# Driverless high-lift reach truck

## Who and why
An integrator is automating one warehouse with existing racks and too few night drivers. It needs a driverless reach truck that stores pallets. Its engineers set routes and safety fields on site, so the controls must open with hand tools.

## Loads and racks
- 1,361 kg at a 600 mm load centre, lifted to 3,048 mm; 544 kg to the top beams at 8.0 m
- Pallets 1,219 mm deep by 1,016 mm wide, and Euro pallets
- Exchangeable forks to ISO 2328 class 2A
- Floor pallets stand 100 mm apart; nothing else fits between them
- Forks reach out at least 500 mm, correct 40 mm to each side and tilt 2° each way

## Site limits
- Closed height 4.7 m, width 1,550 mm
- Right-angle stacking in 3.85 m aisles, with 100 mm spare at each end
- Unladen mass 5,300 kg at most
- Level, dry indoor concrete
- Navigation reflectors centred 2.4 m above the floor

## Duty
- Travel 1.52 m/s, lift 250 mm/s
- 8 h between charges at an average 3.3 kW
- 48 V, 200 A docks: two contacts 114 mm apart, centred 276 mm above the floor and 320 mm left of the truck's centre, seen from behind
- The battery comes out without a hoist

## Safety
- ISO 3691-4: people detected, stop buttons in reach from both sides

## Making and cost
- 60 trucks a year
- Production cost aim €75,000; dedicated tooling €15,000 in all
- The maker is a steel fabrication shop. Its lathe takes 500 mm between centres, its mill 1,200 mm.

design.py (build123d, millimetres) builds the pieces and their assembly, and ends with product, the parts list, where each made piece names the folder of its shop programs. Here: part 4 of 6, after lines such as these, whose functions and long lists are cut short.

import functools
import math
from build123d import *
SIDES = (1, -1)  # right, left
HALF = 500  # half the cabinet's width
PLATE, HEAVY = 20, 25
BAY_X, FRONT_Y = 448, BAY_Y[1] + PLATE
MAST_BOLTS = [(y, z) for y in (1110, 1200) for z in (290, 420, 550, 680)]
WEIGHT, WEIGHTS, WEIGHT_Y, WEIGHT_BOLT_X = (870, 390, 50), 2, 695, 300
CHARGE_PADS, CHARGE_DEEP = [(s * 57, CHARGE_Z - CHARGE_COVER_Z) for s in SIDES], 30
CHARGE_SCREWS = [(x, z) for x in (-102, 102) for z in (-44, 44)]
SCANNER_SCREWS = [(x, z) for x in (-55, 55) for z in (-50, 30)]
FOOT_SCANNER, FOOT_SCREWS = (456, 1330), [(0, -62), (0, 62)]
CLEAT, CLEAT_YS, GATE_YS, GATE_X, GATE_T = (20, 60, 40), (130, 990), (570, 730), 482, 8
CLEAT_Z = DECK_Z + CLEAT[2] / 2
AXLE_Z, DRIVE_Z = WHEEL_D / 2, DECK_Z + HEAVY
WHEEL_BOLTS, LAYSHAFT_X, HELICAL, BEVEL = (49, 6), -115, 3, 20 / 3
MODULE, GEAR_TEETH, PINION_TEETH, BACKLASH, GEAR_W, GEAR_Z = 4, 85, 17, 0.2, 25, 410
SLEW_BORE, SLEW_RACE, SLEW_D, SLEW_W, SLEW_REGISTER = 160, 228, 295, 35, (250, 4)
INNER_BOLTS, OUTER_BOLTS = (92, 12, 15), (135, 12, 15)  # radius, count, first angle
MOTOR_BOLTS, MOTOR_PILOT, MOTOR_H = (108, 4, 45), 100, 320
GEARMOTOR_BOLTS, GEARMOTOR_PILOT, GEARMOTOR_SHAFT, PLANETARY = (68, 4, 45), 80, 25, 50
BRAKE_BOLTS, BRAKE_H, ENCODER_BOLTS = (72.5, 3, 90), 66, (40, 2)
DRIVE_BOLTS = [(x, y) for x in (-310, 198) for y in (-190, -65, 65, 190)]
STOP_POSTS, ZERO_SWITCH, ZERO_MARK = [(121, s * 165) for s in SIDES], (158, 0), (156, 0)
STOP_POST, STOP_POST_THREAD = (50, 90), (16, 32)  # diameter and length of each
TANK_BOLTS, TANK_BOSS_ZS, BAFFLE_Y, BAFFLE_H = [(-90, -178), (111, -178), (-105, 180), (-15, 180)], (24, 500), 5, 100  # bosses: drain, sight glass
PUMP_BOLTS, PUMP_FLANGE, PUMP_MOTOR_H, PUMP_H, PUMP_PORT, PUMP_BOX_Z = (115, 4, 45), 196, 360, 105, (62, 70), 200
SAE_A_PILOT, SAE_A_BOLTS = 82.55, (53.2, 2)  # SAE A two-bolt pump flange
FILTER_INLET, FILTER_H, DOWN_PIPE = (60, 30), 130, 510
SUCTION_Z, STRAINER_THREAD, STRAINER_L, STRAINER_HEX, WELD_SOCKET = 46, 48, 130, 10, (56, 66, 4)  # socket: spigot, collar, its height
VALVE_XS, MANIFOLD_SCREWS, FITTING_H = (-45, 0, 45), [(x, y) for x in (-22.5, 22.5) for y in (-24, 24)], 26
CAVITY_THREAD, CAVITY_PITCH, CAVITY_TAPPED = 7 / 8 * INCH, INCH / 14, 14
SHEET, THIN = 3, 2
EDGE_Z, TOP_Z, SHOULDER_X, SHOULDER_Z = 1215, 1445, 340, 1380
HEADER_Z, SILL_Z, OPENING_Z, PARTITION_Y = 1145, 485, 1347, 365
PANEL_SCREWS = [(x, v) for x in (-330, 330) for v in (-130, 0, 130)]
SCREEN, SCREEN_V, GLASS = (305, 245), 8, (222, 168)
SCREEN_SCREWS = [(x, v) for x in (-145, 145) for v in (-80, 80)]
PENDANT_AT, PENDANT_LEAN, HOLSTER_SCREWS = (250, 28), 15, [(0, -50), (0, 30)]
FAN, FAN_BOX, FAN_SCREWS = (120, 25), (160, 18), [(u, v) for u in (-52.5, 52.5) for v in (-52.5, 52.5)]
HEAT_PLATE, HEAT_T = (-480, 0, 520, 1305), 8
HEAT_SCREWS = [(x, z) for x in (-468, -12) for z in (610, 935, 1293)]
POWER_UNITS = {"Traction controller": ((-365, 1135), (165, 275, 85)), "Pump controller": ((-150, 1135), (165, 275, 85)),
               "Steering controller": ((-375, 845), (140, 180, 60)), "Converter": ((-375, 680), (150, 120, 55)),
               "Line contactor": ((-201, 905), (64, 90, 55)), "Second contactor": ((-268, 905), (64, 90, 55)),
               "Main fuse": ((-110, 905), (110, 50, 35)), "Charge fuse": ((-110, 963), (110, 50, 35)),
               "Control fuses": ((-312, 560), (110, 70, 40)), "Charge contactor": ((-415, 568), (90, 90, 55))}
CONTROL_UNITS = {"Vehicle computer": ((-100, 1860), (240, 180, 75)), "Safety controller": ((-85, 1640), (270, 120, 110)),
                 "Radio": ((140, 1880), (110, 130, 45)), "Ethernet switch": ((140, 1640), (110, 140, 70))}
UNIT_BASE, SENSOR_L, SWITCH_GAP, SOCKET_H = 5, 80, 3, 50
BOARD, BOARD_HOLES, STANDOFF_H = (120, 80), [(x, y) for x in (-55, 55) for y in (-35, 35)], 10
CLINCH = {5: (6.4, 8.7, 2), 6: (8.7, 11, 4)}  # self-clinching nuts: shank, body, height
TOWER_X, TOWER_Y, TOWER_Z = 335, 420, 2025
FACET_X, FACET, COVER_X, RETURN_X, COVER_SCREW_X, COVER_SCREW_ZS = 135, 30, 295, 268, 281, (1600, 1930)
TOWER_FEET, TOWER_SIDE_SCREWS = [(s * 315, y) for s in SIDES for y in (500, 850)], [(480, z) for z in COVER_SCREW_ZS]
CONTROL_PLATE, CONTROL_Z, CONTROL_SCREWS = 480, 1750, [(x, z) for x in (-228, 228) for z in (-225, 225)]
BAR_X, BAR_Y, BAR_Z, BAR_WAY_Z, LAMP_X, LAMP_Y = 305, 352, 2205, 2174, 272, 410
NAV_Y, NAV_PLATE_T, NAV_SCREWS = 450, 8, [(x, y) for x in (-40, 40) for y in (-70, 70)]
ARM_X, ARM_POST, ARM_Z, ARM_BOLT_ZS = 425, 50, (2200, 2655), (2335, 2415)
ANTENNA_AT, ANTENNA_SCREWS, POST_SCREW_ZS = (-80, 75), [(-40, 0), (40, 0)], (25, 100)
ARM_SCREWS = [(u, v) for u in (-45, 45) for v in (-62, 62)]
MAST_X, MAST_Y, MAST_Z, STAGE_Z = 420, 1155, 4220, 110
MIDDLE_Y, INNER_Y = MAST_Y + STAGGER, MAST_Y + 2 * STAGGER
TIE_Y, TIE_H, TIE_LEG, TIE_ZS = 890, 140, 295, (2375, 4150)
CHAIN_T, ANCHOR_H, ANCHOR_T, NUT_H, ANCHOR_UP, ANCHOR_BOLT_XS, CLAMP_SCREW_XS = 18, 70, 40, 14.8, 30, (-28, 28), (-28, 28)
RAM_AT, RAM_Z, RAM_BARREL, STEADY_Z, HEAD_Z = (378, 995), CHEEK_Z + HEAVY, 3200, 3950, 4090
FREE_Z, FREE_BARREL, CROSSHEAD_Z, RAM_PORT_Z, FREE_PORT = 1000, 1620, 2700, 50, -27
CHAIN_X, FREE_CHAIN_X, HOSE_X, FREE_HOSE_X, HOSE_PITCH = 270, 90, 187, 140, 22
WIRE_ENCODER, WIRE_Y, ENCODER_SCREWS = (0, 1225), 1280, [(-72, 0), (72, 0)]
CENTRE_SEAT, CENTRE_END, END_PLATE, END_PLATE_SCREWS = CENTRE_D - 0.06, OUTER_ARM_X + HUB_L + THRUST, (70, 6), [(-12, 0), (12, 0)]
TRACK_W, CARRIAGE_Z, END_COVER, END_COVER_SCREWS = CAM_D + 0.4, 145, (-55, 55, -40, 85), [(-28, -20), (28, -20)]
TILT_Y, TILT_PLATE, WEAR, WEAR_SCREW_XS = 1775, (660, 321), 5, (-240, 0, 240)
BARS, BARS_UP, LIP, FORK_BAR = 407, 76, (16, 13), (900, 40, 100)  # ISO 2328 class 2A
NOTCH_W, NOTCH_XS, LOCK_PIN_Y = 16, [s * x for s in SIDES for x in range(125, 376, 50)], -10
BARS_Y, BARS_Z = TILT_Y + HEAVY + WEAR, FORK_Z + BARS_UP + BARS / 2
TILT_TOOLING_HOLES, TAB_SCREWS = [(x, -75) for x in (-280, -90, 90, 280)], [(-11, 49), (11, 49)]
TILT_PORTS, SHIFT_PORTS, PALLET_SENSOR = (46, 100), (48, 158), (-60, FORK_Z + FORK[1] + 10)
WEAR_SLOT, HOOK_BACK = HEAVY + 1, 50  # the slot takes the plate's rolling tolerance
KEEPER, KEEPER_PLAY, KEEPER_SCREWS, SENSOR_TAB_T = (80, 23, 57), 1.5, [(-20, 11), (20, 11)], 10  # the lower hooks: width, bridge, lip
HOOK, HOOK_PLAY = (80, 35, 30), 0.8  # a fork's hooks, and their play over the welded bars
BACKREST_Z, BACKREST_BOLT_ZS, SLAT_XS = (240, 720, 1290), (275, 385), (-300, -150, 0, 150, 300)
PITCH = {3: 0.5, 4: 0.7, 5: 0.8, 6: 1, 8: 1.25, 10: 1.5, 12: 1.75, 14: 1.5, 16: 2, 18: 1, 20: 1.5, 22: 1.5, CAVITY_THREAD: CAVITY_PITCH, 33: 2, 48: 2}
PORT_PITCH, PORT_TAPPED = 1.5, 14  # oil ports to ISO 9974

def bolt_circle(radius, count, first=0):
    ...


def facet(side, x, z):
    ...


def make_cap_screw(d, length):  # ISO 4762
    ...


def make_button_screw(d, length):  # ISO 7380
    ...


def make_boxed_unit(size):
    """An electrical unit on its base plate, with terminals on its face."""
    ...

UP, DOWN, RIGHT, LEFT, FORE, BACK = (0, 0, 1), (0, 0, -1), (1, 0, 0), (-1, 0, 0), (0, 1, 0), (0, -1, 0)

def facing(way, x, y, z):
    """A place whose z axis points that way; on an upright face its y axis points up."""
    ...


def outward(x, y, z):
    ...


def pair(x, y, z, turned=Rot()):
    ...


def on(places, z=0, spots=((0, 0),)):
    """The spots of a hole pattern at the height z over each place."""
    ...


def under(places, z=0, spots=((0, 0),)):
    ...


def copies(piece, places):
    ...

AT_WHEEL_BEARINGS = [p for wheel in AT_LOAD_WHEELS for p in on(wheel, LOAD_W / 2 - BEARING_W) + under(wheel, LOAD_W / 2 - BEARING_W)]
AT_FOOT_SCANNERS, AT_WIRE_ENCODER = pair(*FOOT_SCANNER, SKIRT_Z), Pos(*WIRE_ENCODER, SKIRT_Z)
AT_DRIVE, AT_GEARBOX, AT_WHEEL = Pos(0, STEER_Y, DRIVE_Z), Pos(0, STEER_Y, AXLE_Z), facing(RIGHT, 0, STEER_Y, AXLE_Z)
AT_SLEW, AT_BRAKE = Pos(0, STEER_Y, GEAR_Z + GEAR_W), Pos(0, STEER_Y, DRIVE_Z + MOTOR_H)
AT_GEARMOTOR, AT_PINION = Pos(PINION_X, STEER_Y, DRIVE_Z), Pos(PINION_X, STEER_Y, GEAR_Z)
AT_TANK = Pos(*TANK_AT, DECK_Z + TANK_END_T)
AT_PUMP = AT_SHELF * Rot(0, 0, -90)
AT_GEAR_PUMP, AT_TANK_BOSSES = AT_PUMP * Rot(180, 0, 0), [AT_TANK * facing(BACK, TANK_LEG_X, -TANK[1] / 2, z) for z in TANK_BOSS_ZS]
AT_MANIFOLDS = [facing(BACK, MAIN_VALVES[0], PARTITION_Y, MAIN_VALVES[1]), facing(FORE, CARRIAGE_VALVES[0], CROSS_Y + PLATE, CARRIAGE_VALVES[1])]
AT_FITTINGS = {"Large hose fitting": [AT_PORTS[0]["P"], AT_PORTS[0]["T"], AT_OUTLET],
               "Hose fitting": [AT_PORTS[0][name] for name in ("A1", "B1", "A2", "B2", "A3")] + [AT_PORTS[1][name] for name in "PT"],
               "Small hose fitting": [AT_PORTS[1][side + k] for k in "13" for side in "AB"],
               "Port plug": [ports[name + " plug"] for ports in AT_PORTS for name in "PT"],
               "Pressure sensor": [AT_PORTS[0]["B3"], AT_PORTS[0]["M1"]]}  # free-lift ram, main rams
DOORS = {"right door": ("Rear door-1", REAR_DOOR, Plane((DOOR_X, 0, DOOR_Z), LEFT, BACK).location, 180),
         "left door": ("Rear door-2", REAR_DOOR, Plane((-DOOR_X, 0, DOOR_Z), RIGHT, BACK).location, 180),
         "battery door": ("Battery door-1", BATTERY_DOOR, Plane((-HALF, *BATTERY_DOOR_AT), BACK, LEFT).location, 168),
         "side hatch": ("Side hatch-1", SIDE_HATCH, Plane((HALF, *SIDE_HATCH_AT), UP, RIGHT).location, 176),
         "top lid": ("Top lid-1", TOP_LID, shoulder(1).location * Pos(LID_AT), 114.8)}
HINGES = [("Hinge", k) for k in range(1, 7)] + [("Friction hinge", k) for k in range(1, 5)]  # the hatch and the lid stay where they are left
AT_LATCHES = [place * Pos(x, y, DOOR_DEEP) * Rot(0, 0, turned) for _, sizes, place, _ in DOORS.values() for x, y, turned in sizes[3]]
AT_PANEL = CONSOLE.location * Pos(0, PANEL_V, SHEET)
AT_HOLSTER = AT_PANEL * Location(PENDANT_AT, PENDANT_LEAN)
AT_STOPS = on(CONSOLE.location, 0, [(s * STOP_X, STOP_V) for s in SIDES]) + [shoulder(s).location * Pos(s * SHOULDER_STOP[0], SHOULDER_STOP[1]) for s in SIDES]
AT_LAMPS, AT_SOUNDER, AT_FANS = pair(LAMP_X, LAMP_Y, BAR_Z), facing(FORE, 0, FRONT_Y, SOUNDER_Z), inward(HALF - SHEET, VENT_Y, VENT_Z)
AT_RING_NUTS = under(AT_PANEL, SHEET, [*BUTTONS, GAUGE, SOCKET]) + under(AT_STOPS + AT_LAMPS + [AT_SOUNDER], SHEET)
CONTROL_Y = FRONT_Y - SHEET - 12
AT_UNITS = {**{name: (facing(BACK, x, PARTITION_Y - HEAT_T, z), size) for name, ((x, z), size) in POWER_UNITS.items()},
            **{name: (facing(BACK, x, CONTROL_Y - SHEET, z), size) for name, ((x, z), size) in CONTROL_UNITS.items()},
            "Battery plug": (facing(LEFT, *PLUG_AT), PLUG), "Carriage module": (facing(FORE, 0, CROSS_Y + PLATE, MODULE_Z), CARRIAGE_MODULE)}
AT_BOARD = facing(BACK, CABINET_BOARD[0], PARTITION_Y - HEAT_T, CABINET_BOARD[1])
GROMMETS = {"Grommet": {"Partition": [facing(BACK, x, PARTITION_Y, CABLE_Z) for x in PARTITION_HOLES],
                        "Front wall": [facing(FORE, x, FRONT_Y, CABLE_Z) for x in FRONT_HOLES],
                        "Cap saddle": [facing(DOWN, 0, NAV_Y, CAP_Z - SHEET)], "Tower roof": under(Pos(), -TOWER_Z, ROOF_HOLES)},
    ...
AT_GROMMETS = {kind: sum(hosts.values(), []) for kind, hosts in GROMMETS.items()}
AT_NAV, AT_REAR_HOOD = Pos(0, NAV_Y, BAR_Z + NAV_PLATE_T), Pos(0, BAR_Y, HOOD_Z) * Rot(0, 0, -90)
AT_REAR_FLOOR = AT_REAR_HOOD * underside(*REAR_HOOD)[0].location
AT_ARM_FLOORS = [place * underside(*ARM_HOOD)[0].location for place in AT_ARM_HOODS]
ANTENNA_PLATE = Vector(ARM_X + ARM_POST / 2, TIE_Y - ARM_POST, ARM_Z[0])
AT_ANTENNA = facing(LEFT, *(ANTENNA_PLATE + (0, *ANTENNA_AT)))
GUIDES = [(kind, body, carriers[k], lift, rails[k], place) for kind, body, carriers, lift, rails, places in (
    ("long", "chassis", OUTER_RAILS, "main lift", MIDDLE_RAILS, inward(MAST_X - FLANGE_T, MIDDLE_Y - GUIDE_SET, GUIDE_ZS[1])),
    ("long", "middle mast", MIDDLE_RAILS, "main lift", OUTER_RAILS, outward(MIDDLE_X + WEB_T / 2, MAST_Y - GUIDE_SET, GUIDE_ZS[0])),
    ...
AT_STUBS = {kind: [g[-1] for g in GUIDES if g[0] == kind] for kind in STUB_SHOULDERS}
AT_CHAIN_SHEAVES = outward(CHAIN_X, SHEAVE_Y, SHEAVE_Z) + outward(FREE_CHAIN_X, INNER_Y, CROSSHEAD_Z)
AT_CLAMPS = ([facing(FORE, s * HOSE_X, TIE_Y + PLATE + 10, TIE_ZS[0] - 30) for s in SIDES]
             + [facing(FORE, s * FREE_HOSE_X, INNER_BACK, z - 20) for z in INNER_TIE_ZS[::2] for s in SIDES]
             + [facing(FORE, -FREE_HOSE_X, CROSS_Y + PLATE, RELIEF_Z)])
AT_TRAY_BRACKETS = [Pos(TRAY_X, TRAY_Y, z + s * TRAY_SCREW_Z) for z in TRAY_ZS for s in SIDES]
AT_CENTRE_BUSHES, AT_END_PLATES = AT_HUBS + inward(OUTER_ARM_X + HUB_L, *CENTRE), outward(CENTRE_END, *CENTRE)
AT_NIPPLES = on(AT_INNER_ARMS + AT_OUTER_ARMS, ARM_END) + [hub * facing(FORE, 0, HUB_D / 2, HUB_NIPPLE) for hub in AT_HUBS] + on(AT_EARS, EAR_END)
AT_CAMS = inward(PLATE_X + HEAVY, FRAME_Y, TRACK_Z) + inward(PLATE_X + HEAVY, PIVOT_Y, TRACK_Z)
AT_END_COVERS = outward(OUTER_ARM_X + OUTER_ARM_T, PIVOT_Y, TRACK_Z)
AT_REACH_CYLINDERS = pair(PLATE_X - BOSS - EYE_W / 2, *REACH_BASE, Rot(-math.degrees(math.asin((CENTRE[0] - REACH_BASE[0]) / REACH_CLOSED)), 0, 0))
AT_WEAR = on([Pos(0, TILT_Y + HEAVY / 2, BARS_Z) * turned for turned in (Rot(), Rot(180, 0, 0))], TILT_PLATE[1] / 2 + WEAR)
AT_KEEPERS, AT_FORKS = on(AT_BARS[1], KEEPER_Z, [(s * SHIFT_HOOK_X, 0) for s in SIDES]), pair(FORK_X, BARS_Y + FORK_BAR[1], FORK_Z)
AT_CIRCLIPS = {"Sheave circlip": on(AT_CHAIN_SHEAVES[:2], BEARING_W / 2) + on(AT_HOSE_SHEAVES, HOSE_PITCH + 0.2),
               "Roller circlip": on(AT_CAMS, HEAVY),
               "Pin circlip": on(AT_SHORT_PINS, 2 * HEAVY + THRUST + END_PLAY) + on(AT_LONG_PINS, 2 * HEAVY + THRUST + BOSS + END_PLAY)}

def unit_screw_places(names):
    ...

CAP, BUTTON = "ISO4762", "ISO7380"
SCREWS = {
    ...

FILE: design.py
    "Bed screw": (CAP, 6, 16, on(AT_FOOT_SCANNERS, UNIT_BASE, FOOT_SCREWS) + on(AT_WIRE_ENCODER, UNIT_BASE, ENCODER_SCREWS)),
    "Gate screw": (BUTTON, 8, 20, [p for y in GATE_YS for p in outward(GATE_X + GATE_T, y, CLEAT_Z)]),
    "Cabinet screw": (BUTTON, 8, 20, [p for y in CLEAT_YS for p in outward(HALF, y, CLEAT_Z)]),
    "Inner ring screw": (CAP, 10, 65, on(AT_SLEW, SLEW_W - 12, bolt_circle(*INNER_BOLTS))),
    "Outer ring screw": (CAP, 10, 45, on(AT_DRIVE, 0, bolt_circle(*OUTER_BOLTS))),
    "Zero mark screw": (CAP, 8, 12, on(AT_SLEW, 0, [ZERO_MARK])),
    "Wheel bolt": (CAP, 12, 40, on(AT_WHEEL, PLATE, bolt_circle(*WHEEL_BOLTS))),
    "Drive plate screw": (CAP, 12, 45, on(AT_DRIVE, 0, DRIVE_BOLTS)),
    "Stop post screw": (CAP, STOP_POST_THREAD[0], 50, on(AT_DRIVE, 0, STOP_POSTS)),
    "Motor screw": (CAP, 10, 30, on(AT_DRIVE, 15, bolt_circle(*MOTOR_BOLTS))),
    "Gearmotor screw": (CAP, 8, 35, on(AT_GEARMOTOR, 12, bolt_circle(*GEARMOTOR_BOLTS))),
    "Brake screw": (CAP, 8, 80, on(AT_BRAKE, BRAKE_H, bolt_circle(*BRAKE_BOLTS))),
    "Encoder screw": (BUTTON, 4, 10, on(AT_BRAKE, BRAKE_H + 3, bolt_circle(*ENCODER_BOLTS))),
    "Pump screw": (CAP, 10, 30, on(AT_PUMP, 15, bolt_circle(*PUMP_BOLTS)) + on(AT_GEAR_PUMP, 13, bolt_circle(*SAE_A_BOLTS))),
    "Tank screw": (BUTTON, 8, 20, on(AT_TANK, 0, TANK_BOLTS)),
    "Main block screw": (CAP, 8, 16, under(AT_MANIFOLDS[0], SHEET, MANIFOLD_SCREWS)),
    "Carriage block screw": (CAP, 8, 35, under(AT_MANIFOLDS[1], PLATE, MANIFOLD_SCREWS)),
    "Panel screw": (BUTTON, 5, 10, on(AT_PANEL, 0, PANEL_SCREWS)),
    "Screen screw": (BUTTON, 4, 10, under(AT_PANEL * Pos(0, SCREEN_V), SHEET, SCREEN_SCREWS)),
    "Holster screw": (BUTTON, 5, 8, on(AT_HOLSTER, THIN, HOLSTER_SCREWS)),
    "Fan screw": (BUTTON, 4, 30, on(AT_FANS, FAN_BOX[1] + FAN[1], FAN_SCREWS)),
    "Heat plate screw": (CAP, 6, 16, on(facing(BACK, 0, PARTITION_Y, 0), HEAT_T, HEAT_SCREWS)),
    "Power unit screw": (BUTTON, 5, 12, unit_screw_places(POWER_UNITS)),
    "Control unit screw": (BUTTON, 5, 12, unit_screw_places(CONTROL_UNITS)),
    "Plug screw": (BUTTON, 5, 12, unit_screw_places(["Battery plug"])),
    "Board screw": (CAP, 3, 6, on(AT_BOARD, STANDOFF_H + 1.6, BOARD_HOLES)),
    "Module screw": (BUTTON, 5, 12, unit_screw_places(["Carriage module"])),
    "End cover screw": (BUTTON, 6, 12, on(AT_END_COVERS, SHEET, END_COVER_SCREWS)),
    "Antenna plate screw": (BUTTON, 6, 12, [facing(RIGHT, *(ANTENNA_PLATE + (SHEET, ARM_POST / 2, z))) for z in POST_SCREW_ZS]),
    "Tower screw": (CAP, 8, 16, under(Pos(0, 0, TOP_Z), SHEET, TOWER_FEET)),
    "Control plate screw": (BUTTON, 6, 12, on(facing(BACK, 0, CONTROL_Y, CONTROL_Z), SHEET, CONTROL_SCREWS)),
    "Cover screw": (BUTTON, 5, 10, on([facet(s, COVER_SCREW_X, z).location for s in SIDES for z in COVER_SCREW_ZS], SHEET)),
    "Tower side screw": (BUTTON, 5, 8, [place for y, z in TOWER_SIDE_SCREWS for place in outward(TOWER_X, y, z)]),
    "Navigation screw": (CAP, 6, 12, on(AT_NAV, UNIT_BASE, NAV_SCREWS)),
    "Arm scanner screw": (BUTTON, 5, 12, on(AT_ARM_FLOORS, SHEET + UNIT_BASE, ARM_SCREWS)),
    "Antenna screw": (BUTTON, 5, 12, on(AT_ANTENNA, UNIT_BASE, ANTENNA_SCREWS)),
    "Arm bolt": (CAP, 8, 65, [facing(BACK, s * ARM_X, TIE_Y - ARM_POST, z) for s in SIDES for z in ARM_BOLT_ZS]),
    "Mast bolt": (CAP, 20, 50, [p for y, z in MAST_BOLTS for p in outward(BAY_X, y, z)]),
    "Ram foot screw": (CAP, 12, 45, under(pair(*RAM_AT, RAM_Z) + [Pos(0, INNER_Y, FREE_Z)], HEAVY)),
    "Ram head screw": (CAP, 16, 50, pair(*RAM_AT, HEAD_Z + HEAVY)),
    "Ram steady screw": (CAP, 10, 30, outward(MAST_X + PLATE, RAM_AT[1], STEADY_Z)),
    "Anchor block screw": (CAP, 12, 40, [facing(BACK, s * CHAIN_X + x, TIE_Y, TIE_ZS[0] + ANCHOR_UP) for s in SIDES for x in ANCHOR_BOLT_XS]),
    "Clamp screw": (CAP, 6, 55, on(AT_CLAMPS, 38, [(x, 0) for x in CLAMP_SCREW_XS])),
    "Tray screw": (BUTTON, 6, 12, [place * facing(BACK, 0, -THIN, 0) for place in AT_TRAY_BRACKETS]),
    "Shift hook screw": (CAP, 10, 70, [hook * facing(BACK, x, -HOOK_BACK, z) for hook in AT_KEEPERS for x, z in KEEPER_SCREWS]),
    "Sensor tab screw": (BUTTON, 6, 20, on(facing(BACK, PALLET_SENSOR[0], BARS_Y, PALLET_SENSOR[1]), SENSOR_TAB_T, TAB_SCREWS)),
    "End plate screw": (BUTTON, 8, 20, on(AT_END_PLATES, END_PLATE[1], END_PLATE_SCREWS)),
    "Backrest bolt": (CAP, 12, 35, [p for z in BACKREST_BOLT_ZS for p in outward(FORK_BAR[0] / 2 + 10, BARS_Y + FORK_BAR[1] / 2, z)]),
}

CLINCH_NUTS = {d: [] for d in CLINCH}
for name, sheets, grip in (("Panel screw", ["Console-1"], SHEET), ("Holster screw", ["Control panel-1"], THIN),
                           ("Heat plate screw", ["Partition-1"], HEAT_T), ("Cover screw", ["Tower shell-1"], SHEET), ("Tower side screw", ["Tower shell-1"], 0),
                           ("Control unit screw", ["Control plate-1"], UNIT_BASE), ("Antenna screw", ["Antenna plate-1"], UNIT_BASE),
                           ("Arm scanner screw", ["Arm hood floor-1", "Arm hood floor-2"], UNIT_BASE)):
    _, size, _, heads = SCREWS[name]
    CLINCH_NUTS[size] += [(sheets[k * len(sheets) // len(heads)], place) for k, place in enumerate(under(heads, grip + SHEET))]


def screws(name):
    kind, d, length, places = SCREWS[name]
    return copies((make_cap_screw if kind == CAP else make_button_screw)(d, length), places)


def unit(name):
    place, size = AT_UNITS[name]
    return place * make_boxed_unit(size)


# ======== Pieces: what they are made of, and what is bought

WHITE, BLACK, GREY = "#e8e9e7 paint", "#202229 paint", "dark grey paint"
S235, S355, DC01, CRMO = "mild steel S235", "structural steel S355", "steel DC01", "alloy steel 42CrMo4"


def made(material, finish, names):
    return {name: {"folder": name.lower().replace(" ", "_"), "material": material, "finish": finish} for name in names.split(", ")}


def bought(what, *parts):
    """A unit as it is sold; each part is (name, material, finish, grams, threads...)."""
    return {name: {"bought": what, "material": material, "finish": finish, "grams": grams, **({"threads": list(threads)} if threads else {})}
            for name, material, finish, grams, *threads in parts}


def thread(d, start, end, male=False, pitch=None):
    return {"male": male, "d": d, "pitch": pitch or PITCH[d], "from": start, "to": end}


def tapped(d, spots, z0, z1):
    return [thread(d, (x, y, z0), (x, y, z1)) for x, y in spots]


def stud(d, z0, z1, pitch=None):
    return thread(d, (0, 0, z0), (0, 0, z1), True, pitch)


AXIS, PANEL_THREAD, CARTRIDGE_THREAD = [(0, 0)], stud(22, 0, -12), stud(CAVITY_THREAD, 0, -11)
PIECES = {
    **made(S355, WHITE, "Floor plate, Side wall, Rear bulkhead, Front bulkhead, Deck, Bed plate, Mast cheek, Ram seat, Leg packer, Leg inner plate, "
                        "Right leg plate, Left leg plate, Leg top, Load axle, Axle flag, Scanner skid, Skid post"),
    **made(S235, WHITE, "Bumper, Tow boss, Fender, Roller rail, Battery guide, Cleat, Scanner hanger, Scanner guard, Tower foot, Tower rail, Scanner pad, "
                        "Arm post, Post sleeve, Post cap, Leg nose, Battery stop, Plug bracket"),
    **made(DC01, WHITE, "Wheel hatch, Contact cover, Right cabinet side, Left cabinet side, Sill, Console, Cabinet top, Partition, Front wall, Rear door, "
                        "Battery door, Side hatch, Top lid, Control panel, Tower shell, Tower cover, Tower roof, Cap face, Cap back, Cap saddle, Lamp bar, "
                        "Rear hood, Rear hood floor, Arm hood, Arm hood floor, Antenna plate, Fan box"),
    **made(DC01, BLACK, "Holster, Arm end cover, Cable tray"),
    **made(S235, GREY, "Counterweight, Battery gate, Tank floor, Tank wall, Tank port wall, Tank pump wall, Pump shelf, Tank lid, Tank boss"),
    **made(S235, "steel", "Tank baffle"),
    **made(S355, BLACK, "Drive plate, Right outer rail, Left outer rail, Anchor tie, Top tie, Tie leg, Ram steady, Anchor block, Tray bracket, "
                        "Tie block, Middle tie, Head plate, Sheave hanger, Sheave axle, Inner tie, Foot lug, Carriage stop, Stage stop, Stage lug, Ram shelf, Shelf gusset, "
                        "Ram collar, Long stub, Short stub, Carriage stub, Clamp packer, Arm hub, Carriage back, Carriage tie, Chain lug, Pivot boss, "
                        "Inner scissor arm, Outer scissor arm, Inner arm stub, Outer arm stub, Reach frame back, Reach frame floor, "
                        "Tilt base lug, Tilt plate, Tilt ear, Tilt rod lug, Upper fork bar, Lower fork bar, Shift end, Shift web, Shift hook, "
                        "Shift base lug, Shift rod lug, Sensor tab, Backrest post, Backrest rail, Backrest slat"),
    **made("wear steel 450 HB", BLACK, "Carriage side, Reach frame side"),  # the scissor's rollers press their tracks with 1100 and 760 MPa
    **made(CRMO, "steel", "Steering gear, Steering pinion, Crosshead, Short pin, Long pin, Tilt pin, Shift pin"),
    **made("hardened shaft steel", "steel", "Centre shaft"),
    **made("steel C45", "blackened steel", "Chain sheave, Stop post"),
    **made(S235, "blackened steel", "Wheel spacer, Sheave spacer, Shaft spacer, Middle spacer, Shaft end plate"),
    **made("phosphor bronze", "bronze", "Bush, Centre bush, Thrust plug"),
    **made("acetal (POM)", "black plastic", "Hose sheave, Wear channel"),
    **made("aluminium 6061-T6", "aluminium", "Heat plate, Lift valve block, Carriage valve block"),
    **made("galvanised steel DX51D", "zinc steel", "Control plate, Mast shim"),
    **made("FR4", "green plastic", "Output board"),
    **{name: {"bought": f"{kind} M{d}x{length}"} for name, (kind, d, length, _) in SCREWS.items()},
    **{f"Clinch nut M{d}": {"bought": f"CLINCH M{d}"} for d in CLINCH},
    "Wear screw": {"bought": "ISO10642 M5x16"}, "Set screw": {"bought": "ISO4026 M6x10"}, "Anchor nut": {"bought": "ISO4032 M16"}, "Contact nut": {"bought": "ISO4032 M10"},
    **{name: entry for name in AT_CIRCLIPS for entry in bought("shaft circlip DIN 471 40 x 1.75, groove 37.5 x 1.85", (name, "spring steel", "blackened steel", 6)).values()},
    **bought("shaft circlip DIN 471 25 x 1.2, groove 23.9 x 1.3", ("Tilt pin circlip", "spring steel", "blackened steel", 2)),
    **bought("shaft circlip DIN 471 20 x 1.2, groove 19 x 1.3", ("Shift pin circlip", "spring steel", "blackened steel", 1.3)),
    **bought("bore circlip DIN 472 80 x 2.5, groove 83.5 x 2.65", ("Bore circlip", "spring steel", "blackened steel", 24)),
    **bought("shim ring DIN 988 17 x 24 x 1", ("Thrust shim", "steel", "steel", 1.8)),
    **bought("grease nipple M6, DIN 71412 A, straight", ("Grease nipple", "zinc steel", "zinc steel", 3.1, stud(6, 0, -5.5))),
    **bought("thin panel nut M18x1, hexagon 24, 4 thick, brass", ("Sensor nut", "brass", "chrome", 8, *tapped(18, AXIS, 0, 4))),
    **bought("parallel key DIN6885 A 8 x 7 x 32, steel C45", ("Key", "steel C45", "steel", 13)),
    **bought("polyurethane load wheel 285 x 110, iron centre, bearing seats 80 N7, 3080 kg", ("Load wheel", "cast iron", GREY, 18200), ("Load tyre", "polyurethane", "#8a5a22 plastic", 2850)),
    **bought("polyurethane drive wheel 343 x 140, iron centre, 6 holes, 3800 kg", ("Drive wheel", "cast iron", GREY, 19000), ("Drive tyre", "polyurethane", "#8a5a22 plastic", 5800)),
    **bought("sealed double-row wheel bearing 3208-2RS, 40 x 80 x 30.2", ("Wheel bearing inner ring", "bearing steel", "steel", 270), ("Wheel bearing outer ring", "bearing steel", "steel", 320)),
    **bought("hot-rolled mast I-profile 180 x 60, track 140, cut to 4110, two holes 25", ("Middle rail", S355, BLACK, 123000)),
    **bought("hot-rolled mast I-profile 180 x 60, track 140, cut to 4110, one hole 25", ("Inner rail", S355, BLACK, 123000)),
    **bought("forged sensor fork ISO 2328 class 2A, 100 x 40 x 1070, 1000 kg at 600 to ISO 2330, with tip photocell 24 V",
             ("Fork", CRMO, BLACK, 46000, *tapped(18, [(0, LOCK_PIN_Y)], BARS_UP + BARS + HOOK[2] + 1 - LIP[1], BARS_UP + BARS)),
             ("Fork tip sensor", "plastic", "black plastic", 25)),
    **bought("sealed double-row ball bearing 3208-2RS, 40 x 80 x 30.2", ("Sheave bearing inner ring", "bearing steel", "steel", 270), ("Sheave bearing outer ring", "bearing steel", "steel", 320)),
    **bought("sealed mast roller bearing 40 x 139.2 x 20, graded in steps of 0.3, static 90 kN", ("Mast roller inner ring", "bearing steel", "steel", 580), ("Mast roller", "bearing steel", "steel", 1550)),
    **bought("sealed track roller bearing 40 x 80 x 25, static 60 kN", ("Track roller inner ring", "bearing steel", "steel", 260), ("Track roller", "bearing steel", "steel", 400)),
    **bought("sealed four-point slewing bearing 160 x 295 x 35, spigot 250, static 173 kN",
             ("Slewing bearing outer ring", "bearing steel", "steel", 6600, *tapped(10, bolt_circle(*OUTER_BOLTS), SLEW_W, 1)), ("Slewing bearing inner ring", "bearing steel", "steel", 5300)),
    **bought("helical-bevel wheel gearbox 20:1, 1200 N m, oil bath, taper roller bearings and lip seal",
             ("Gearbox case", "cast iron", GREY, 39000, *tapped(10, bolt_circle(*INNER_BOLTS), GEAR_Z - AXLE_Z, GEAR_Z - AXLE_Z - 21)),
             ("Gearbox input", "steel", "steel", 1050), ("Gearbox layshaft", "steel", "steel", 5400),
             ("Gearbox output", "steel", "steel", 8500, *tapped(12, bolt_circle(*WHEEL_BOLTS), 0, -22))),
    **bought("AC traction motor 48 V 5 kW, 28 N m at 1700 rpm, 60 N m peak",
             ("Traction motor stator", "steel", GREY, 32000, *tapped(8, bolt_circle(*BRAKE_BOLTS), MOTOR_H, MOTOR_H - 18)), ("Traction motor rotor", "steel", "steel", 17000)),
    **bought("spring-applied brake 60 N m, 24 V, bore 30, with encoder seat",
             ("Brake body", "steel", "zinc steel", 5300, *tapped(4, bolt_circle(*ENCODER_BOLTS), BRAKE_H, BRAKE_H - 10)), ("Brake disc", "aluminium", "black plastic", 580)),
    **bought("two-channel safety encoder 58 mm, hollow shaft 12, 24 V", ("Motor encoder", "aluminium", "aluminium", 250)),

    **bought("servo motor 48 V 0.8 kW with planetary gearbox 50:1, 150 N m, 240 peak, and absolute encoder",
             ("Steering motor", "steel", GREY, 9000), ("Steering motor shaft", "steel", "steel", 3800), ("Steering motor rotor", "steel", "steel", 2700)),
    **bought("inductive proximity switch M18 x 1, flush, range 5 mm, 24 V", ("Proximity switch", "brass", "chrome", 70, stud(18, 0, 70))),
    **bought("photoelectric distance sensor M18 x 1, 24 V", ("Photocell", "plastic", "black plastic", 40, stud(18, 0, 70))),
    **bought("AC pump motor 48 V 9 kW, SAE A flange", ("Pump motor", "steel", GREY, 48000, *tapped(10, bolt_circle(*SAE_A_BOLTS), 0, 22))),
    **bought("gear pump 14 cm3, SAE A, 30 l/min, 500 rpm at least, with relief valve at 170 bar",
             ("Gear pump", "aluminium", "aluminium", 3600, *tapped(33, AXIS, PUMP_H, PUMP_H - 22), thread(22, (0, *PUMP_PORT), (0, PUMP_PORT[0] - 16, PUMP_PORT[1])))),
    **bought("screw plug M14 x 1.5 with seal", ("Port plug", "steel", "zinc steel", 30, stud(14, 0, -12))),
    **bought("straight hose fitting M22 x 1.5 with seal, 250 bar", ("Large hose fitting", "steel", "zinc steel", 90, stud(22, 0, -12))),
    **bought("straight hose fitting M18 x 1.5 with seal, 250 bar", ("Hose fitting", "steel", "zinc steel", 75, stud(18, 0, -12, PORT_PITCH))),
    **bought("straight hose fitting M14 x 1.5 with seal, 250 bar", ("Small hose fitting", "steel", "zinc steel", 50, stud(14, 0, -12))),
    **bought("tank-mounted suction strainer 125 um, 40 l/min, M48 x 2 with seal, barb for hose DN32", ("Suction strainer", "steel", "zinc steel", 450, stud(STRAINER_THREAD, 0, -16))),
    **bought("weld-in tank socket M48 x 2", ("Strainer socket", S235, GREY, 120, *tapped(STRAINER_THREAD, AXIS, 0, -18))),
    **bought("adjustable elbow fitting M33 x 2 with seal, barb for hose DN32", ("Suction elbow", "steel", "zinc steel", 380, stud(33, 0, -18))),
    **bought("suction hose SAE 100R4, 32 x 42, cut to 70", ("Suction hose", "rubber NBR", "black rubber", 60)),
    **bought("worm-drive hose clip DIN 3017, 32 to 50 x 12", ("Hose clip", "stainless steel", "steel", 28)),
    **bought("magnetic drain plug M22 x 1.5 with seal", ("Drain plug", "steel", "zinc steel", 70, stud(22, 0, -12))),
    **bought("oil sight glass M22 x 1.5 with seal", ("Sight glass", "brass", "brass", 50, stud(22, 0, -12))),
    **bought("return oil filter 10 um, 60 l/min, M22 x 1.5, with down pipe", ("Return filter", "steel", "blue paint", 1200, stud(22, 0, -12))),
    **bought("filler breather cap M22 x 1.5", ("Breather cap", "plastic", "black plastic", 50, stud(22, 0, -12))),
    **bought("2/2 solenoid poppet cartridge valve C-10-2, normally shut both ways, 24 V 1 A, 250 bar", ("Poppet valve", "steel", "black paint", 500, CARTRIDGE_THREAD)),
    **bought("proportional pressure-compensated poppet lowering valve C-10-2, 24 V 1 A, 250 bar, with manual lowering screw",
             ("Lowering valve", "steel", "black paint", 550, CARTRIDGE_THREAD)),
    **bought("check valve cartridge C-10-2, 250 bar", ("Check valve", "steel", "zinc steel", 100, CARTRIDGE_THREAD)),
    # The pump never runs under 500 rpm, 7 l/min; the proportional valves ramp and meter that flow, and the relief passes the rest.
    # Side shift takes 5.9 or 4.4 l/min; the regulators hold the tilt to 2 degrees a second each way, whatever the load.
    **bought("proportional 4/3 solenoid cartridge valve C-10-4, 24 V 1 A, 250 bar", ("Carriage valve", "steel", "black paint", 650, CARTRIDGE_THREAD)),
    **{name: entry for name, litres in (("Back tilt regulator", 2.2), ("Forward tilt regulator", 1.5))
       for entry in bought(f"in-line pressure-compensated flow regulator {litres} l/min, free return, M14 x 1.5 with seal, 250 bar",
                           (name, "steel", "zinc steel", 100, stud(14, 0, -12))).values()},
    **bought("two-channel safety pressure sensor 250 bar, M18 x 1.5, 24 V", ("Pressure sensor", "stainless steel", "steel", 120, stud(18, 0, -12, PORT_PITCH))),
    **bought("single-acting hydraulic lift ram, plunger 50, stroke 2950, cushioned, with hose-burst valve",
             ("Main ram barrel", "steel", BLACK, 23000, *tapped(12, AXIS, 0, 24), thread(10, (MAST_X - RAM_AT[0], 0, STEADY_Z - RAM_Z), (29, 0, STEADY_Z - RAM_Z))),
             ("Main ram rod", "steel", "chrome", 50000, *tapped(16, AXIS, HEAD_Z - RAM_Z, HEAD_Z - RAM_Z - 30))),
    **bought("single-acting hydraulic lift ram, plunger 70, stroke 1470, eye 50 H7, with hose-burst valve",
             ("Free ram barrel", "steel", BLACK, 25000, *tapped(12, AXIS, 0, 24)), ("Free ram rod", "steel", "chrome", 52000)),
    **bought("hydraulic cylinder 50/30 x 357, eyes for pins of 40 and 50 mm, 180 bar, with load-holding valves and position encoder",
             ("Reach cylinder barrel", "steel", BLACK, 5500), ("Reach cylinder rod", "steel", "chrome", 3600)),
    **bought("hydraulic cylinder 63/35 x 40, eyes for 25 mm pins, 180 bar, with load-holding valves and position encoder",
             ("Tilt cylinder barrel", "steel", BLACK, 2700), ("Tilt cylinder rod", "steel", "chrome", 1800)),
    **bought("hydraulic cylinder 50/25 x 100, eyes with spherical plain bearings for 20 mm pins, 180 bar, with position encoder",
             ("Shift cylinder barrel", "steel", BLACK, 2300), ("Shift cylinder rod", "steel", "chrome", 1700)),
    **bought("leaf chain anchor bolt M16 for LH1246", ("Chain anchor", "steel", "zinc steel", 310, stud(16, 30, -65))),
    **bought("twin hose clamp with rubber inserts for 10 to 16 mm", ("Hose clamp", "PP", "black plastic", 60)),
    **bought("rubber buffer 25 x 60, stud M8", ("Reach buffer", "rubber", "black rubber", 50, stud(8, 0, -15))),
    **bought("sprung fork latch pin for ISO 2328 class 2, bush M18 x 1", ("Fork lock pin", "steel", "zinc steel", 85, stud(18, 0, -16))),
    **bought("two-channel absolute draw-wire safety encoder 10 m, 24 V", ("Height encoder", "aluminium", "aluminium", 2800)),
    **bought("draw-wire fixing post M8", ("Wire post", "steel", "zinc steel", 25, stud(8, 0, -13))),
    **bought("lead-acid traction battery 48 V 700 Ah, 24 cells in a steel tray", ("Battery tray", "steel", GREY, 140000), ("Battery cells", "PP", "black plastic", 960000)),
    **bought("sealed steel conveyor roller 50 x 420, spindle 15, 300 kg", ("Battery roller", "steel", "zinc steel", 2200)),
    **bought("charging contact plate 48 V 200 A, two poles", ("Charging block", "PA6", "black plastic", 1500, *tapped(5, CHARGE_SCREWS, 0, -12)),
             ("Charging contact", "copper", "copper", 220, stud(10, 5 - CHARGE_DEEP, -20 - CHARGE_DEEP))),
    **bought("safety laser scanner 190 degrees, 24 V 0.8 A",
             ("Rear safety scanner", "aluminium", "yellow paint", 2900, *[thread(6, (x, 0, z), (x, -12, z)) for x, z in SCANNER_SCREWS]),
             ("Rear scanner window", "PC", "black plastic", 390), ("Status display", "PC", "black plastic", 6)),
    **bought("safety laser scanner 270 degrees, 24 V 0.4 A", ("Front scanner", "aluminium", "#2f7fc1 paint", 950), ("Front scanner window", "PC", "black plastic", 150)),
    **bought("flush laser scanner for overhead obstacles, 24 V 0.2 A", ("Side scanner", "aluminium", "black paint", 700), ("Side scanner window", "PC", "black plastic", 100)),
    **bought("reflector navigation laser scanner 360 degrees, 24 V 1.5 A",
             ("Navigation scanner", "aluminium", "#2f7fc1 paint", 2100), ("Navigation scanner window", "PC", "black plastic", 300)),
    **bought("AC traction controller 48 V 350 A, CAN, brake output, safe torque off", ("Traction controller", "aluminium", "black plastic", 4100)),
    **bought("AC pump controller 48 V 450 A, CAN", ("Pump controller", "aluminium", "black plastic", 4100)),
    **bought("AC steering controller 48 V 70 A, CAN", ("Steering controller", "aluminium", "black plastic", 1300)),
    **bought("isolated DC converter 48 V to 24 V 20 A, remote on input, fused outputs", ("Converter", "aluminium", "aluminium", 1100)),
    **{name: entry for name in ("Line contactor", "Second contactor")
       for entry in bought(f"{name.lower()} 48 V 400 A, coil 24 V, with mirror contact", (name, "plastic", "black plastic", 650)).values()},
    **bought("fuse holder with 200 A fuse", ("Charge fuse", "plastic", "grey plastic", 180)),
    **bought("CAN valve and sensor module 24 V, 8 PWM outputs of 2 A, 8 inputs, IP67, with sealed latching plugs", ("Carriage module", "aluminium", "black plastic", 1100)),
    **bought("axial fan 120 x 120 x 25, 24 V 5 W, 170 m3/h, with speed signal", ("Fan", "PBT", "black plastic", 160)),
    **bought("warning sounder 24 V 0.05 A, 95 dB, for a 22 mm hole", ("Sounder", "PA6", "black plastic", 45, PANEL_THREAD)),
    **bought("fuse holder with 355 A fuse", ("Main fuse", "plastic", "grey plastic", 180)),
    **bought("fuse block 58 V with fuses of 40 A and 15 A", ("Control fuses", "plastic", "black plastic", 150)),
    **bought("two-pole contactor 48 V 200 A, coil 24 V", ("Charge contactor", "plastic", "black plastic", 550)),
    **bought("battery connector pair 48 V 350 A, keyed", ("Battery plug", "PC", "blue plastic", 350)),
    **bought("vehicle computer 24 V 2 A, CAN and Ethernet", ("Vehicle computer", "aluminium", "aluminium", 2600)),
    **bought("two-channel safety controller 24 V 1 A, with relay outputs", ("Safety controller", "plastic", "yellow plastic", 900)),
    **bought("WLAN client radio 24 V 0.3 A, for an outside antenna", ("Radio", "aluminium", GREY, 500)),
    **bought("Ethernet switch, 8 ports, 24 V 0.3 A", ("Ethernet switch", "aluminium", GREY, 600)),
    **bought("WLAN rod antenna with wall foot", ("Antenna", "plastic", "white plastic", 110)),
    **bought("touchscreen panel 10.4 inch, 24 V 1 A", ("Touchscreen", "aluminium", "#4a525c paint", 2400, *tapped(4, SCREEN_SCREWS, 0, 8.5)),
             ("Screen glass", "glass", "#bfe0f5 plastic", 180)),
    **bought("push button 22 mm, 1 NO", ("Push button", "PA6", "grey plastic", 30, PANEL_THREAD)),
    **bought("key switch 22 mm, maintained, 2 NO", ("Key switch", "PA6", "grey plastic", 45, PANEL_THREAD)),
    **bought("charge and hour gauge 48 V for a 22 mm hole", ("Charge gauge", "plastic", "grey plastic", 35, PANEL_THREAD)),
    **bought("circular socket 22 mm with its keyed plug, 12 poles", ("Pendant socket", "PA6", "black plastic", 60, PANEL_THREAD)),
    **bought("hand pendant 24 V with enabling switch", ("Pendant", "ABS", "#33363c plastic", 450)),
    **bought("emergency stop button 22 mm, 40 mm head, twist release, 2 NC, slim sealed body",
             ("Emergency stop body", "PA6", "yellow plastic", 40, PANEL_THREAD), ("Emergency stop head", "PA6", "red plastic", 14)),
    **bought("amber LED beacon 24 V 0.2 A, stud M22", ("Beacon base", "PC", "light grey plastic", 90, PANEL_THREAD), ("Beacon lens", "PC", "#f59a23 plastic", 50)),
    **bought("knurled ring nut M22 x 1.5", ("Ring nut", "PA6", "grey plastic", 2, *tapped(22, AXIS, 0, 6))),
    **bought("knurled ring nut M22 x 1.5, zinc", ("Latch nut", "zinc", "zinc steel", 10, *tapped(22, AXIS, 0, 6))),
    **bought("quarter-turn lever latch 32 x 90 with friction spring", ("Latch housing", "zinc", "black paint", 85, PANEL_THREAD), ("Latch lever", "zinc", "black paint", 65, stud(10, -19, -27))),
    **bought("latch cam 33 with lock nut M10", ("Latch cam", "steel", "zinc steel", 21, *tapped(10, AXIS, 0, -8))),
    **bought("weld-on 180 degree cabinet hinge 76 x 14", ("Hinge base", S235, "black paint", 80), ("Hinge leaf", S235, "black paint", 35)),
    **bought("weld-on torque hinge 76 x 14, 1.5 N m", ("Friction hinge base", S235, WHITE, 80), ("Friction hinge leaf", S235, WHITE, 35)),
    **bought("snap-in flush pull 144 x 36", ("Flush pull", "ABS", "black plastic", 18)),
    **bought("rubber grommet for a 40 mm hole, 40 x 34, 3 mm panel", ("Grommet", "rubber", "black rubber", 6)),
    **bought("membrane cable entry grommet for a 40 mm hole, 21 leads of 5 mm, IP66", ("Harness seal", "rubber", "black rubber", 10)),
    **bought("sealing grommet for a 16 mm hole and a 5 mm lead, IP67", ("Lead seal", "rubber", "black rubber", 2)),
    **bought("rubber grommet for a 60 mm hole, 60 x 50, 20 mm plate", ("Chassis grommet", "rubber", "black rubber", 28)),
    **bought("rubber grommet for a 40 mm hole, 40 x 30, 25 mm plate", ("Plate grommet", "rubber", "black rubber", 21)),
    **bought("rubber grommet for a 16 mm hole, 16 x 8, 3 mm panel", ("Lead grommet", "rubber", "black rubber", 2)),
    **bought("blind rubber grommet for a 16 mm hole, 3 mm panel", ("Blind grommet", "rubber", "light grey rubber", 2.4)),
    **bought("male-female hexagon standoff M3 x 10 + 6, 5.5 across flats, brass", ("Standoff", "brass", "brass", 2.23, stud(3, -0.75, -6), *tapped(3, AXIS, STANDOFF_H, 4))),
}
for name in (*AT_CIRCLIPS, "Tilt pin circlip", "Shift pin circlip", "Bore circlip", *GROMMETS, "Lead grommet", "Blind grommet"):
    PIECES[name]["flexible"] = True
for name in ("Tow hole screw", "Hatch screw"):
    PIECES[name]["finish"] = "blackened steel"
for name in ("Backrest bolt", "End cover screw", "Antenna plate screw"):
    PIECES[name]["finish"] = "zinc steel"


# ======== Order of assembly; each step also lists the joins that it makes

JOINS = []
PAIR = list(enumerate(SIDES, 1))  # copy number and side


def named(names):
    """"Deck, Cleat-2, Bush-3..6" as a list of copies; the name of a kind of screw stands for all of them."""
    found = []
    for name in names.split(", "):
        piece, _, numbers = name.partition("-")
        first, _, last = (numbers or (f"1..{len(SCREWS[piece][3])}" if piece in SCREWS else "1")).partition("..")
        found += [f"{piece}-{k}" for k in range(int(first), int(last or first) + 1)]
    return found


def join(name, **hows):
    JOINS.extend([named(name)[0], other, how] for how, others in hows.items() for other in named(others))
    return []


def put(names, way=None, travel=150, **hows):
    join(names, **hows)
    return [{"put": named(names), **({"from": list(way), "travel": travel} if way else {})}]


def group(name, way, travel, *steps, approach=None):
    """An approach is a move that brings the group to where its way in begins."""
    moves = {"path": [[v * travel for v in way], list(approach)]} if approach else {"from": list(way), "travel": travel}
    return [{"group": name, "steps": sum(steps, [])}, {"put": ["@" + name], **moves}]


def axis(place, sign=1):
    return tuple(round(sign * v, 4) + 0 for v in place.z_axis.direction)


def fit(piece, places, travel, first=1, last=None):
    """Copies that go in along their own axes, those that point one way together."""
    ways = {}
    for k, place in list(enumerate(places, 1))[first - 1:last]:
        ways.setdefault(axis(place), []).append(f"{piece}-{k}")
    return [{"put": names, "from": way, "travel": travel} for way, names in ways.items()]


def drive(name, first=1, last=None, clear=15):
    return fit(name, SCREWS[name][3], SCREWS[name][2] + clear, first, last)


def clip(name, first, last):
    return fit(name, AT_CIRCLIPS[name], 15, first, last)


def each(steps):
    return sum(steps, [])


def grommets(*pieces):
    return each(put(f"{kind}-{AT_GROMMETS[kind].index(place) + 1}", axis(place), 40, snap=piece)
                for piece in pieces for kind, hosts in GROMMETS.items() for place in hosts.get(piece, []))


def clinched(sheet, way=None, travel=150, **hows):
    """A sheet gets its self-clinching nuts at the press, before it goes in."""
    steps = put(sheet, **hows) + each(put(f"Clinch nut M{d}-{k}", axis(place), 20, press=sheet)
                                      for d, nuts in CLINCH_NUTS.items() for k, (host, place) in enumerate(nuts, 1) if host == named(sheet)[0])
    return group(sheet.lower() + " with nuts", way, travel, steps) if way else steps


def stubs(body):
    """Welds a stage's roller stubs, then presses on the rollers and their thrust plugs."""
    welds, rollers = [], []
    for k, (kind, carrier, plate, _, _, place) in enumerate(GUIDES, 1):
        if carrier == body:
            stub = f"{kind.capitalize()} stub-{AT_STUBS[kind].index(place) + 1}"
            welds += put(stub, axis(place), 80, weld=plate)
            rollers += put(f"Mast roller inner ring-{k}, Mast roller-{k}", axis(place), 60, press=stub)
            rollers += put(f"Thrust shim-{k}", axis(place), 40) + put(f"Thrust plug-{k}", axis(place), 40, press=stub)
    return welds + rollers


def sheave(k, axle):
    way = axis(AT_CHAIN_SHEAVES[k - 1])
    return group(f"chain sheave {k}", way, 130, put(f"Chain sheave-{k}"),
                 put(f"Sheave bearing outer ring-{k}, Sheave bearing inner ring-{k}", way, 60, press=f"Chain sheave-{k}"),
                 put(f"Bore circlip-{k}", way, 30), join(f"Sheave bearing inner ring-{k}", press=axle))


def anchors(*numbers):
    return each(group(f"chain anchor {k}", UP, 100, put(f"Chain anchor-{k}"), put(f"Anchor nut-{2 * k - 1}", DOWN, 100)) + put(f"Anchor nut-{2 * k}", DOWN, 60) for k in numbers)


def valve_block(name, place, valves, *fittings):
    """Each kind of fitting is its name, its first copy and its last."""
    return group(name.lower(), axis(place), 100, put(name), put(valves, axis(place), 90),
                 *[fit(kind, AT_FITTINGS[kind], 30, first, last) for kind, first, last in fittings])


def chassis_steps():
    return each([
        put("Floor plate"), put("Rear bulkhead", UP, weld="Floor plate"), put("Front bulkhead", UP, weld="Floor plate"),
        put("Bed plate", DOWN, 60, weld="Floor plate, Front bulkhead"),
        *[group(f"scanner skid {k}", DOWN, 60, put(f"Scanner skid-{k}"), put(f"Skid post-{k}", UP, weld=f"Scanner skid-{k}, Bed plate")) for k, _ in PAIR],
        *[put(f"Mast cheek-{k}", FORE, 500, weld="Front bulkhead, Bed plate") + put(f"Ram seat-{k}", UP, weld=f"Mast cheek-{k}, Front bulkhead")
          + put(f"Side wall-{k}", (s, 0, 0), weld="Floor plate, Rear bulkhead, Front bulkhead, Bed plate") for k, s in PAIR],
        put("Bumper", BACK, weld="Side wall-1..2"), *[put(name, FORE, weld="Bumper") for name in named("Tow boss-1..2")],
        put("Scanner hanger", UP, 500, weld="Side wall-1"),
        put("Deck", UP, 400, weld="Side wall-1..2, Rear bulkhead, Bumper, Scanner hanger"),
        *[put(f"Leg packer-{k}", (s, 0, 0), weld=f"Side wall-{k}") + put(f"Leg inner plate-{k}", (s, 0, 0), weld=f"Leg packer-{k}, Bed plate")
          + put(outer, (s, 0, 0), weld=f"Side wall-{k}") + put(f"Leg top-{k}", (s, 0, 0), 250, weld=f"Side wall-{k}, Leg inner plate-{k}, {outer}")
          + put(f"Fender-{k}", (0, 1, 1), weld=f"Leg inner plate-{k}, {outer}") + put(f"Leg nose-{k}", FORE, weld=f"Leg inner plate-{k}, {outer}")
          for (k, s), outer in zip(PAIR, ("Right leg plate", "Left leg plate"))],
        put("Roller rail-1", UP, weld="Deck"), put("Roller rail-2", BACK, weld="Front bulkhead"),
        *[put(name, UP, weld="Deck") for name in named("Battery guide-1..2, Cleat-1..8")],
        grommets("Front bulkhead", "Rear bulkhead", "Deck", "Mast cheek-1", "Mast cheek-2"),
        *[put(name, UP, 700) for name in named(f"Counterweight-1..{WEIGHTS}")], drive("Counterweight bolt"),
        *[group(f"load wheel {k}", DOWN, 320, put(f"Load wheel-{k}, Load tyre-{k}"),
                *[put(f"Wheel bearing outer ring-{n}, Wheel bearing inner ring-{n}", axis(AT_WHEEL_BEARINGS[n - 1]), 50, press=f"Load wheel-{k}") for n in (2 * k - 1, 2 * k)])
          + put(f"Wheel spacer-{2 * k - 1}..{2 * k}", DOWN, 200)
          + group(f"load axle {k}", (s, 0, 0), 180, put(f"Load axle-{k}"), put(f"Axle flag-{k}", (s, 0, 0), 30, weld=f"Load axle-{k}")) for k, s in PAIR],
        drive("Flag screw"),
        group("charging contacts", FORE, 150, put("Charging block"), put("Charging contact-1..2", BACK), put("Contact nut-1..2", FORE)),
        put("Contact cover", BACK), drive("Contact screw"),
        put("Rear safety scanner, Rear scanner window, Status display", LEFT, 250), drive("Rear scanner screw"),
        put("Scanner guard", DOWN, 80), drive("Guard screw"), put("Wheel hatch", BACK), drive("Hatch screw"), drive("Tow hole screw"),
        put("Height encoder", UP), drive("Bed screw", 5, 6),
        *[put(name, UP, 350, rests="Roller rail-1..2") for name in named("Battery roller-1..6")]])


def drive_steps():
    return group(
        "drive unit", UP, 600,
        put("Gearbox case, Gearbox input, Gearbox layshaft, Gearbox output"), put("Steering gear", UP), drive("Zero mark screw"),
        put("Slewing bearing inner ring, Slewing bearing outer ring", UP), drive("Inner ring screw"),
        put("Drive wheel, Drive tyre", RIGHT, 300), drive("Wheel bolt"),
        group("drive plate", UP, 150, put("Drive plate"), put("Steering motor, Steering motor shaft, Steering motor rotor", UP), drive("Gearmotor screw"),
              put("Key-3", RIGHT, 30), put("Steering pinion", DOWN, 80), put("Set screw", RIGHT, 30), put("Stop post-1..2", DOWN, 50), drive("Stop post screw")),
        drive("Outer ring screw"),
        group("traction motor", UP, 150, put("Traction motor stator, Traction motor rotor"), put("Key-1..2", RIGHT), put("Brake body, Brake disc", UP),
              drive("Brake screw"), put("Motor encoder", UP), drive("Encoder screw"),
              join("Traction motor rotor", press="Brake disc")),  # a keyed transition fit
        drive("Motor screw"), put("Proximity switch-1", UP), put("Sensor nut-1", UP)) + drive("Drive plate screw")


def supply_steps():
    return each([
        group("tank", UP, 200, put("Tank floor"), put("Tank baffle", UP, weld="Tank floor"),
              group("pump wall", UP, 150, put("Tank pump wall", weld="Tank floor"), put("Strainer socket", BACK, weld="Tank pump wall"), put("Pump shelf", BACK, 250, weld="Tank pump wall")),
              put("Tank port wall", (1, -1, 0), 300, weld="Tank floor, Tank pump wall"), put("Tank wall", (-1, 1, 0), 300, weld="Tank floor, Tank port wall, Tank pump wall"),
              *[put(name, BACK, weld="Tank port wall") for name in named("Tank boss-1..2")],
              put("Tank lid", UP, weld="Tank wall, Tank port wall, Tank pump wall"), put("Drain plug, Sight glass", BACK), put("Suction strainer", BACK, 350),
              put("Return filter", UP, DOWN_PIPE + 20), put("Breather cap", UP)),
        drive("Tank screw"),
        put("Suction hose", BACK, 200, press="Suction strainer, Suction elbow"), *[put(name, BACK, 200, clamp="Suction hose") for name in named("Hose clip-1..2")],
        put("Battery tray, Battery cells", LEFT, 1200, rests="Battery roller-1..6"),
        *[put(f"Battery gate-{k}", (s, 0, 0)) for k, s in PAIR], drive("Gate screw"),
        group("pump set", BACK, 300, put("Pump motor"), put("Gear pump", DOWN), drive("Pump screw", 5, 6), put("Suction elbow", DOWN), put("Large hose fitting-3", LEFT)),
        drive("Pump screw", 1, 4)])


def tower_steps():
    return group(
        "tower", UP, 100,
        clinched("Tower shell"), *[put(name, DOWN, weld="Tower shell") for name in named("Tower foot-1..4")],
        *[put(name, BACK, 650, weld="Tower shell") for name in named("Tower rail-1..2")],
        put("Tower roof", UP, weld="Tower shell"), put("Cap face", UP, weld="Tower roof"), put("Cap back", UP, weld="Tower roof"),
        put("Cap saddle", UP, weld="Cap face, Cap back"), put("Lamp bar", UP, weld="Cap saddle"), put("Scanner pad", UP, weld="Lamp bar"),
        put("Rear hood", BACK, weld="Cap saddle, Lamp bar"), put("Rear hood floor", axis(AT_REAR_FLOOR), weld="Rear hood"),
        put("Lead grommet-3", FORE, NAV_Y - BAR_Y, snap="Lamp bar"),
        grommets("Cap saddle", "Tower roof"),
        group("control plate", BACK, 650, clinched("Control plate"), *[put(name, BACK) for name in CONTROL_UNITS], drive("Control unit screw")),
        drive("Control plate screw"), put("Navigation scanner, Navigation scanner window", UP), drive("Navigation screw"),
        *[put(f"Beacon base-{k}, Beacon lens-{k}", UP) + put(f"Flush pull-{k}", (s, 0, 0), 40, snap="Tower shell") for k, s in PAIR],
        put("Sounder", FORE), fit("Ring nut", AT_RING_NUTS, 65, 10, 12), put("Photocell-1", axis(AT_REAR_FLOOR), 80), put("Sensor nut-3", axis(AT_REAR_FLOOR), 40),
        drive("Tower side screw"), put("Tower cover", BACK), drive("Cover screw"), put("Flush pull-3", BACK, 40, snap="Tower cover")) + drive("Tower screw")


def door_steps():
    """The hinges are welded with each door in its place."""
    posts = ("Right cabinet side", "Left cabinet side", "Left cabinet side", "Right cabinet side", "Cabinet top")
    return each(each(put(f"{kind} base-{n}, {kind} leaf-{n}", axis(place), weld=post) for kind, n in HINGES[2 * k:2 * k + 2])
                + put(leaf, axis(place), weld=", ".join(f"{kind} leaf-{n}" for kind, n in HINGES[2 * k:2 * k + 2]))
                for k, ((leaf, _, place, _), post) in enumerate(zip(DOORS.values(), posts)))


def cabinet_steps():
    sides, slope = "Right cabinet side, Left cabinet side", axis(AT_PANEL)
    return group(
        "cabinet", UP, 1000,
        clinched("Partition"), put("Right cabinet side", RIGHT, weld="Partition"), put("Left cabinet side", LEFT, weld="Partition"),
        put("Battery stop", FORE, weld="Partition, " + sides), put("Plug bracket", FORE, weld="Partition"),
        put("Fan box-1", LEFT, weld="Right cabinet side"), put("Fan box-2", RIGHT, weld="Left cabinet side"),
        put("Front wall", FORE, 200, weld=sides), put("Sill", BACK, weld=sides), put("Cabinet top", UP, weld="Partition, Front wall, " + sides),
        clinched("Console", slope, weld="Cabinet top, " + sides), door_steps(),
        *[put(f"Latch housing-{k}, Latch lever-{k}", axis(place), 60) + put(f"Latch nut-{k}", axis(place, -1), 30) + put(f"Latch cam-{k}", axis(place, -1), 30)
          for k, place in enumerate(AT_LATCHES, 1)],
        grommets("Partition", "Front wall", "Cabinet top"), fit("Fan", AT_FANS, 60), drive("Fan screw"),
        group("heat plate", DOWN, 900, put("Heat plate"), *[put(name, BACK) for name in POWER_UNITS], drive("Power unit screw"),
              put("Standoff-1..4", BACK, 30), put("Output board", BACK, 60), drive("Board screw")),
        drive("Heat plate screw", clear=180), put("Battery plug", LEFT), drive("Plug screw", clear=100),
        valve_block("Lift valve block", AT_MANIFOLDS[0], "Poppet valve-1..3, Lowering valve-1..2, Check valve",
                    ("Port plug", 1, 2), ("Large hose fitting", 1, 2), ("Hose fitting", 1, 5), ("Pressure sensor", 1, 2)),
        drive("Main block screw"),
        *[put(f"Emergency stop body-{k}, Emergency stop head-{k}", axis(place), 70) for k, place in enumerate(AT_STOPS, 1)], fit("Ring nut", AT_RING_NUTS, 50, 6, 9),
        group("control panel", slope, 100, clinched("Control panel"), put("Touchscreen, Screen glass", slope, glue="Screen glass"), drive("Screen screw"),
              put("Push button-1..2, Key switch, Charge gauge, Pendant socket", slope), fit("Ring nut", AT_RING_NUTS, 60, 1, 5), put("Holster", slope), drive("Holster screw")),
        drive("Panel screw"), tower_steps()) + drive("Cabinet screw") + put("Pendant", slope, rests="Holster")


def scissor_arm_steps(kind, k):
    n = k + 2 * (kind == "Outer")  # its roller, pivot bush and nipple
    arm, stub, hub = f"{kind} scissor arm-{k}", f"{kind} arm stub-{k}", f"Arm hub-{k}"
    inside, outside = axis(AT_CAMS[k - 1]), axis(AT_CAMS[k - 1], -1)
    centre = (put(hub, outside, weld=arm) + put(f"Centre bush-{k}", inside, press=hub) + put(f"Centre bush-{k + 2}", outside, press=hub)
              + fit("Grease nipple", AT_NIPPLES, 20, k + 4, k + 4) + put(f"Arm end cover-{k}", outside) + drive("End cover screw", 2 * k - 1, 2 * k)) if kind == "Outer" else []
    return group(f"{kind.lower()} arm {k}", outside, 200, put(arm), put(stub, inside, weld=arm), centre, put(f"Bush-{n}", inside, press=arm),
                 fit("Grease nipple", AT_NIPPLES, 20, n, n), put(f"Track roller inner ring-{n}, Track roller-{n}", inside, 60, press=stub), clip("Roller circlip", n, n))


def side_plate(name, boss, face, way, back):
    """A side plate takes its boss, and the two are bored in line, before it is welded to its back plate."""
    return group(name.lower(), (way, 0, 0), 150, put(name, weld=back), put(boss, (face, 0, 0), 60, weld=name))


def carriage_steps():
    return group(
        "carriage", DOWN, 1300,
        put("Carriage back"), *[side_plate(f"Carriage side-{k}", f"Pivot boss-{k}", -s, s, "Carriage back") for k, s in PAIR],
        put("Carriage tie", DOWN, weld="Carriage side-1..2"),
        *[put(f"Chain lug-{k}", BACK, weld="Carriage back") for k, _ in PAIR], stubs("carriage"),
        *[put(f"Short pin-{k}", (-s, 0, 0), 90, press=f"Carriage side-{k}") for k, s in PAIR],
        anchors(7, 8), put("Wire post", BACK), put("Proximity switch-3..4", FORE), put("Sensor nut-5..6", FORE),
        valve_block("Carriage valve block", AT_MANIFOLDS[1], "Carriage valve-1..3", ("Port plug", 3, 4), ("Hose fitting", 6, 7), ("Small hose fitting", 1, 4)),
        drive("Carriage block screw"), put("Back tilt regulator", UP, 30), put("Forward tilt regulator", DOWN, 30), put("Carriage module", FORE), drive("Module screw"),
        put("Reach buffer-1..2", FORE), put("Hose clamp-7", FORE), drive("Clamp screw", 13, 14),
        group("centre shaft", axis(AT_REACH_CYLINDERS[0]), 1300, put("Centre shaft"), put("Middle spacer", RIGHT, 540),
              *[put(f"Reach cylinder rod-{k}, Reach cylinder barrel-{k}", (s, 0, 0), 270) + put(f"Shaft spacer-{k}", (s, 0, 0), 230) for k, s in PAIR]),
        *[put(f"Long pin-{k}", (s, 0, 0), press=f"Carriage side-{k}, Pivot boss-{k}") for k, s in PAIR], clip("Pin circlip", 5, 6),
        scissor_arm_steps("Inner", 1),
        group("reach frame", LEFT, 60, put("Reach frame back"),
              *[side_plate(f"Reach frame side-{k}", f"Pivot boss-{k + 2}", s, s, "Reach frame back") for k, s in PAIR],
              put("Reach frame floor", DOWN, weld="Reach frame side-1..2"), *[put(f"Tilt base lug-{k}", UP, weld="Reach frame floor") for k, _ in PAIR],
              *[put(f"Long pin-{k + 2}", (-s, 0, 0), 120, press=f"Reach frame side-{k}, Pivot boss-{k + 2}") for k, s in PAIR],
              put("Tilt cylinder barrel, Tilt cylinder rod", UP), put("Tilt pin-1", RIGHT, 90, press="Tilt base lug-1"), put("Tilt pin circlip-1", LEFT, 15),
              approach=(0, 400, 0)),
        scissor_arm_steps("Inner", 2), join("Centre shaft", press="Inner scissor arm-1..2"), clip("Pin circlip", 1, 2),
        *[scissor_arm_steps("Outer", k) for k, _ in PAIR], clip("Pin circlip", 7, 8), fit("Shaft end plate", AT_END_PLATES, 30), drive("End plate screw"),
        group("tilt frame", FORE, 250, put("Tilt plate"), *[put(name, BACK, weld="Tilt plate") for name in named("Tilt ear-1..2, Tilt rod lug-1..2")],
              *[put(name, FORE, weld="Tilt plate") for name in named("Shift base lug-1..2")],
              *[put(f"Bush-{k + 4}", (s, 0, 0), press=f"Tilt ear-{k}") for k, s in PAIR], put("Grease nipple-7..8", UP),
              fit("Wear channel", AT_WEAR, 80), fit("Wear screw", on(AT_WEAR, 0, [(x, 0) for x in WEAR_SCREW_XS]), 30)),
        *[put(f"Short pin-{k + 2}", (s, 0, 0), press=f"Reach frame side-{k}") for k, s in PAIR], clip("Pin circlip", 3, 4),
        put("Tilt pin-2", RIGHT, 90, press="Tilt rod lug-1"), put("Tilt pin circlip-2", LEFT, 15))
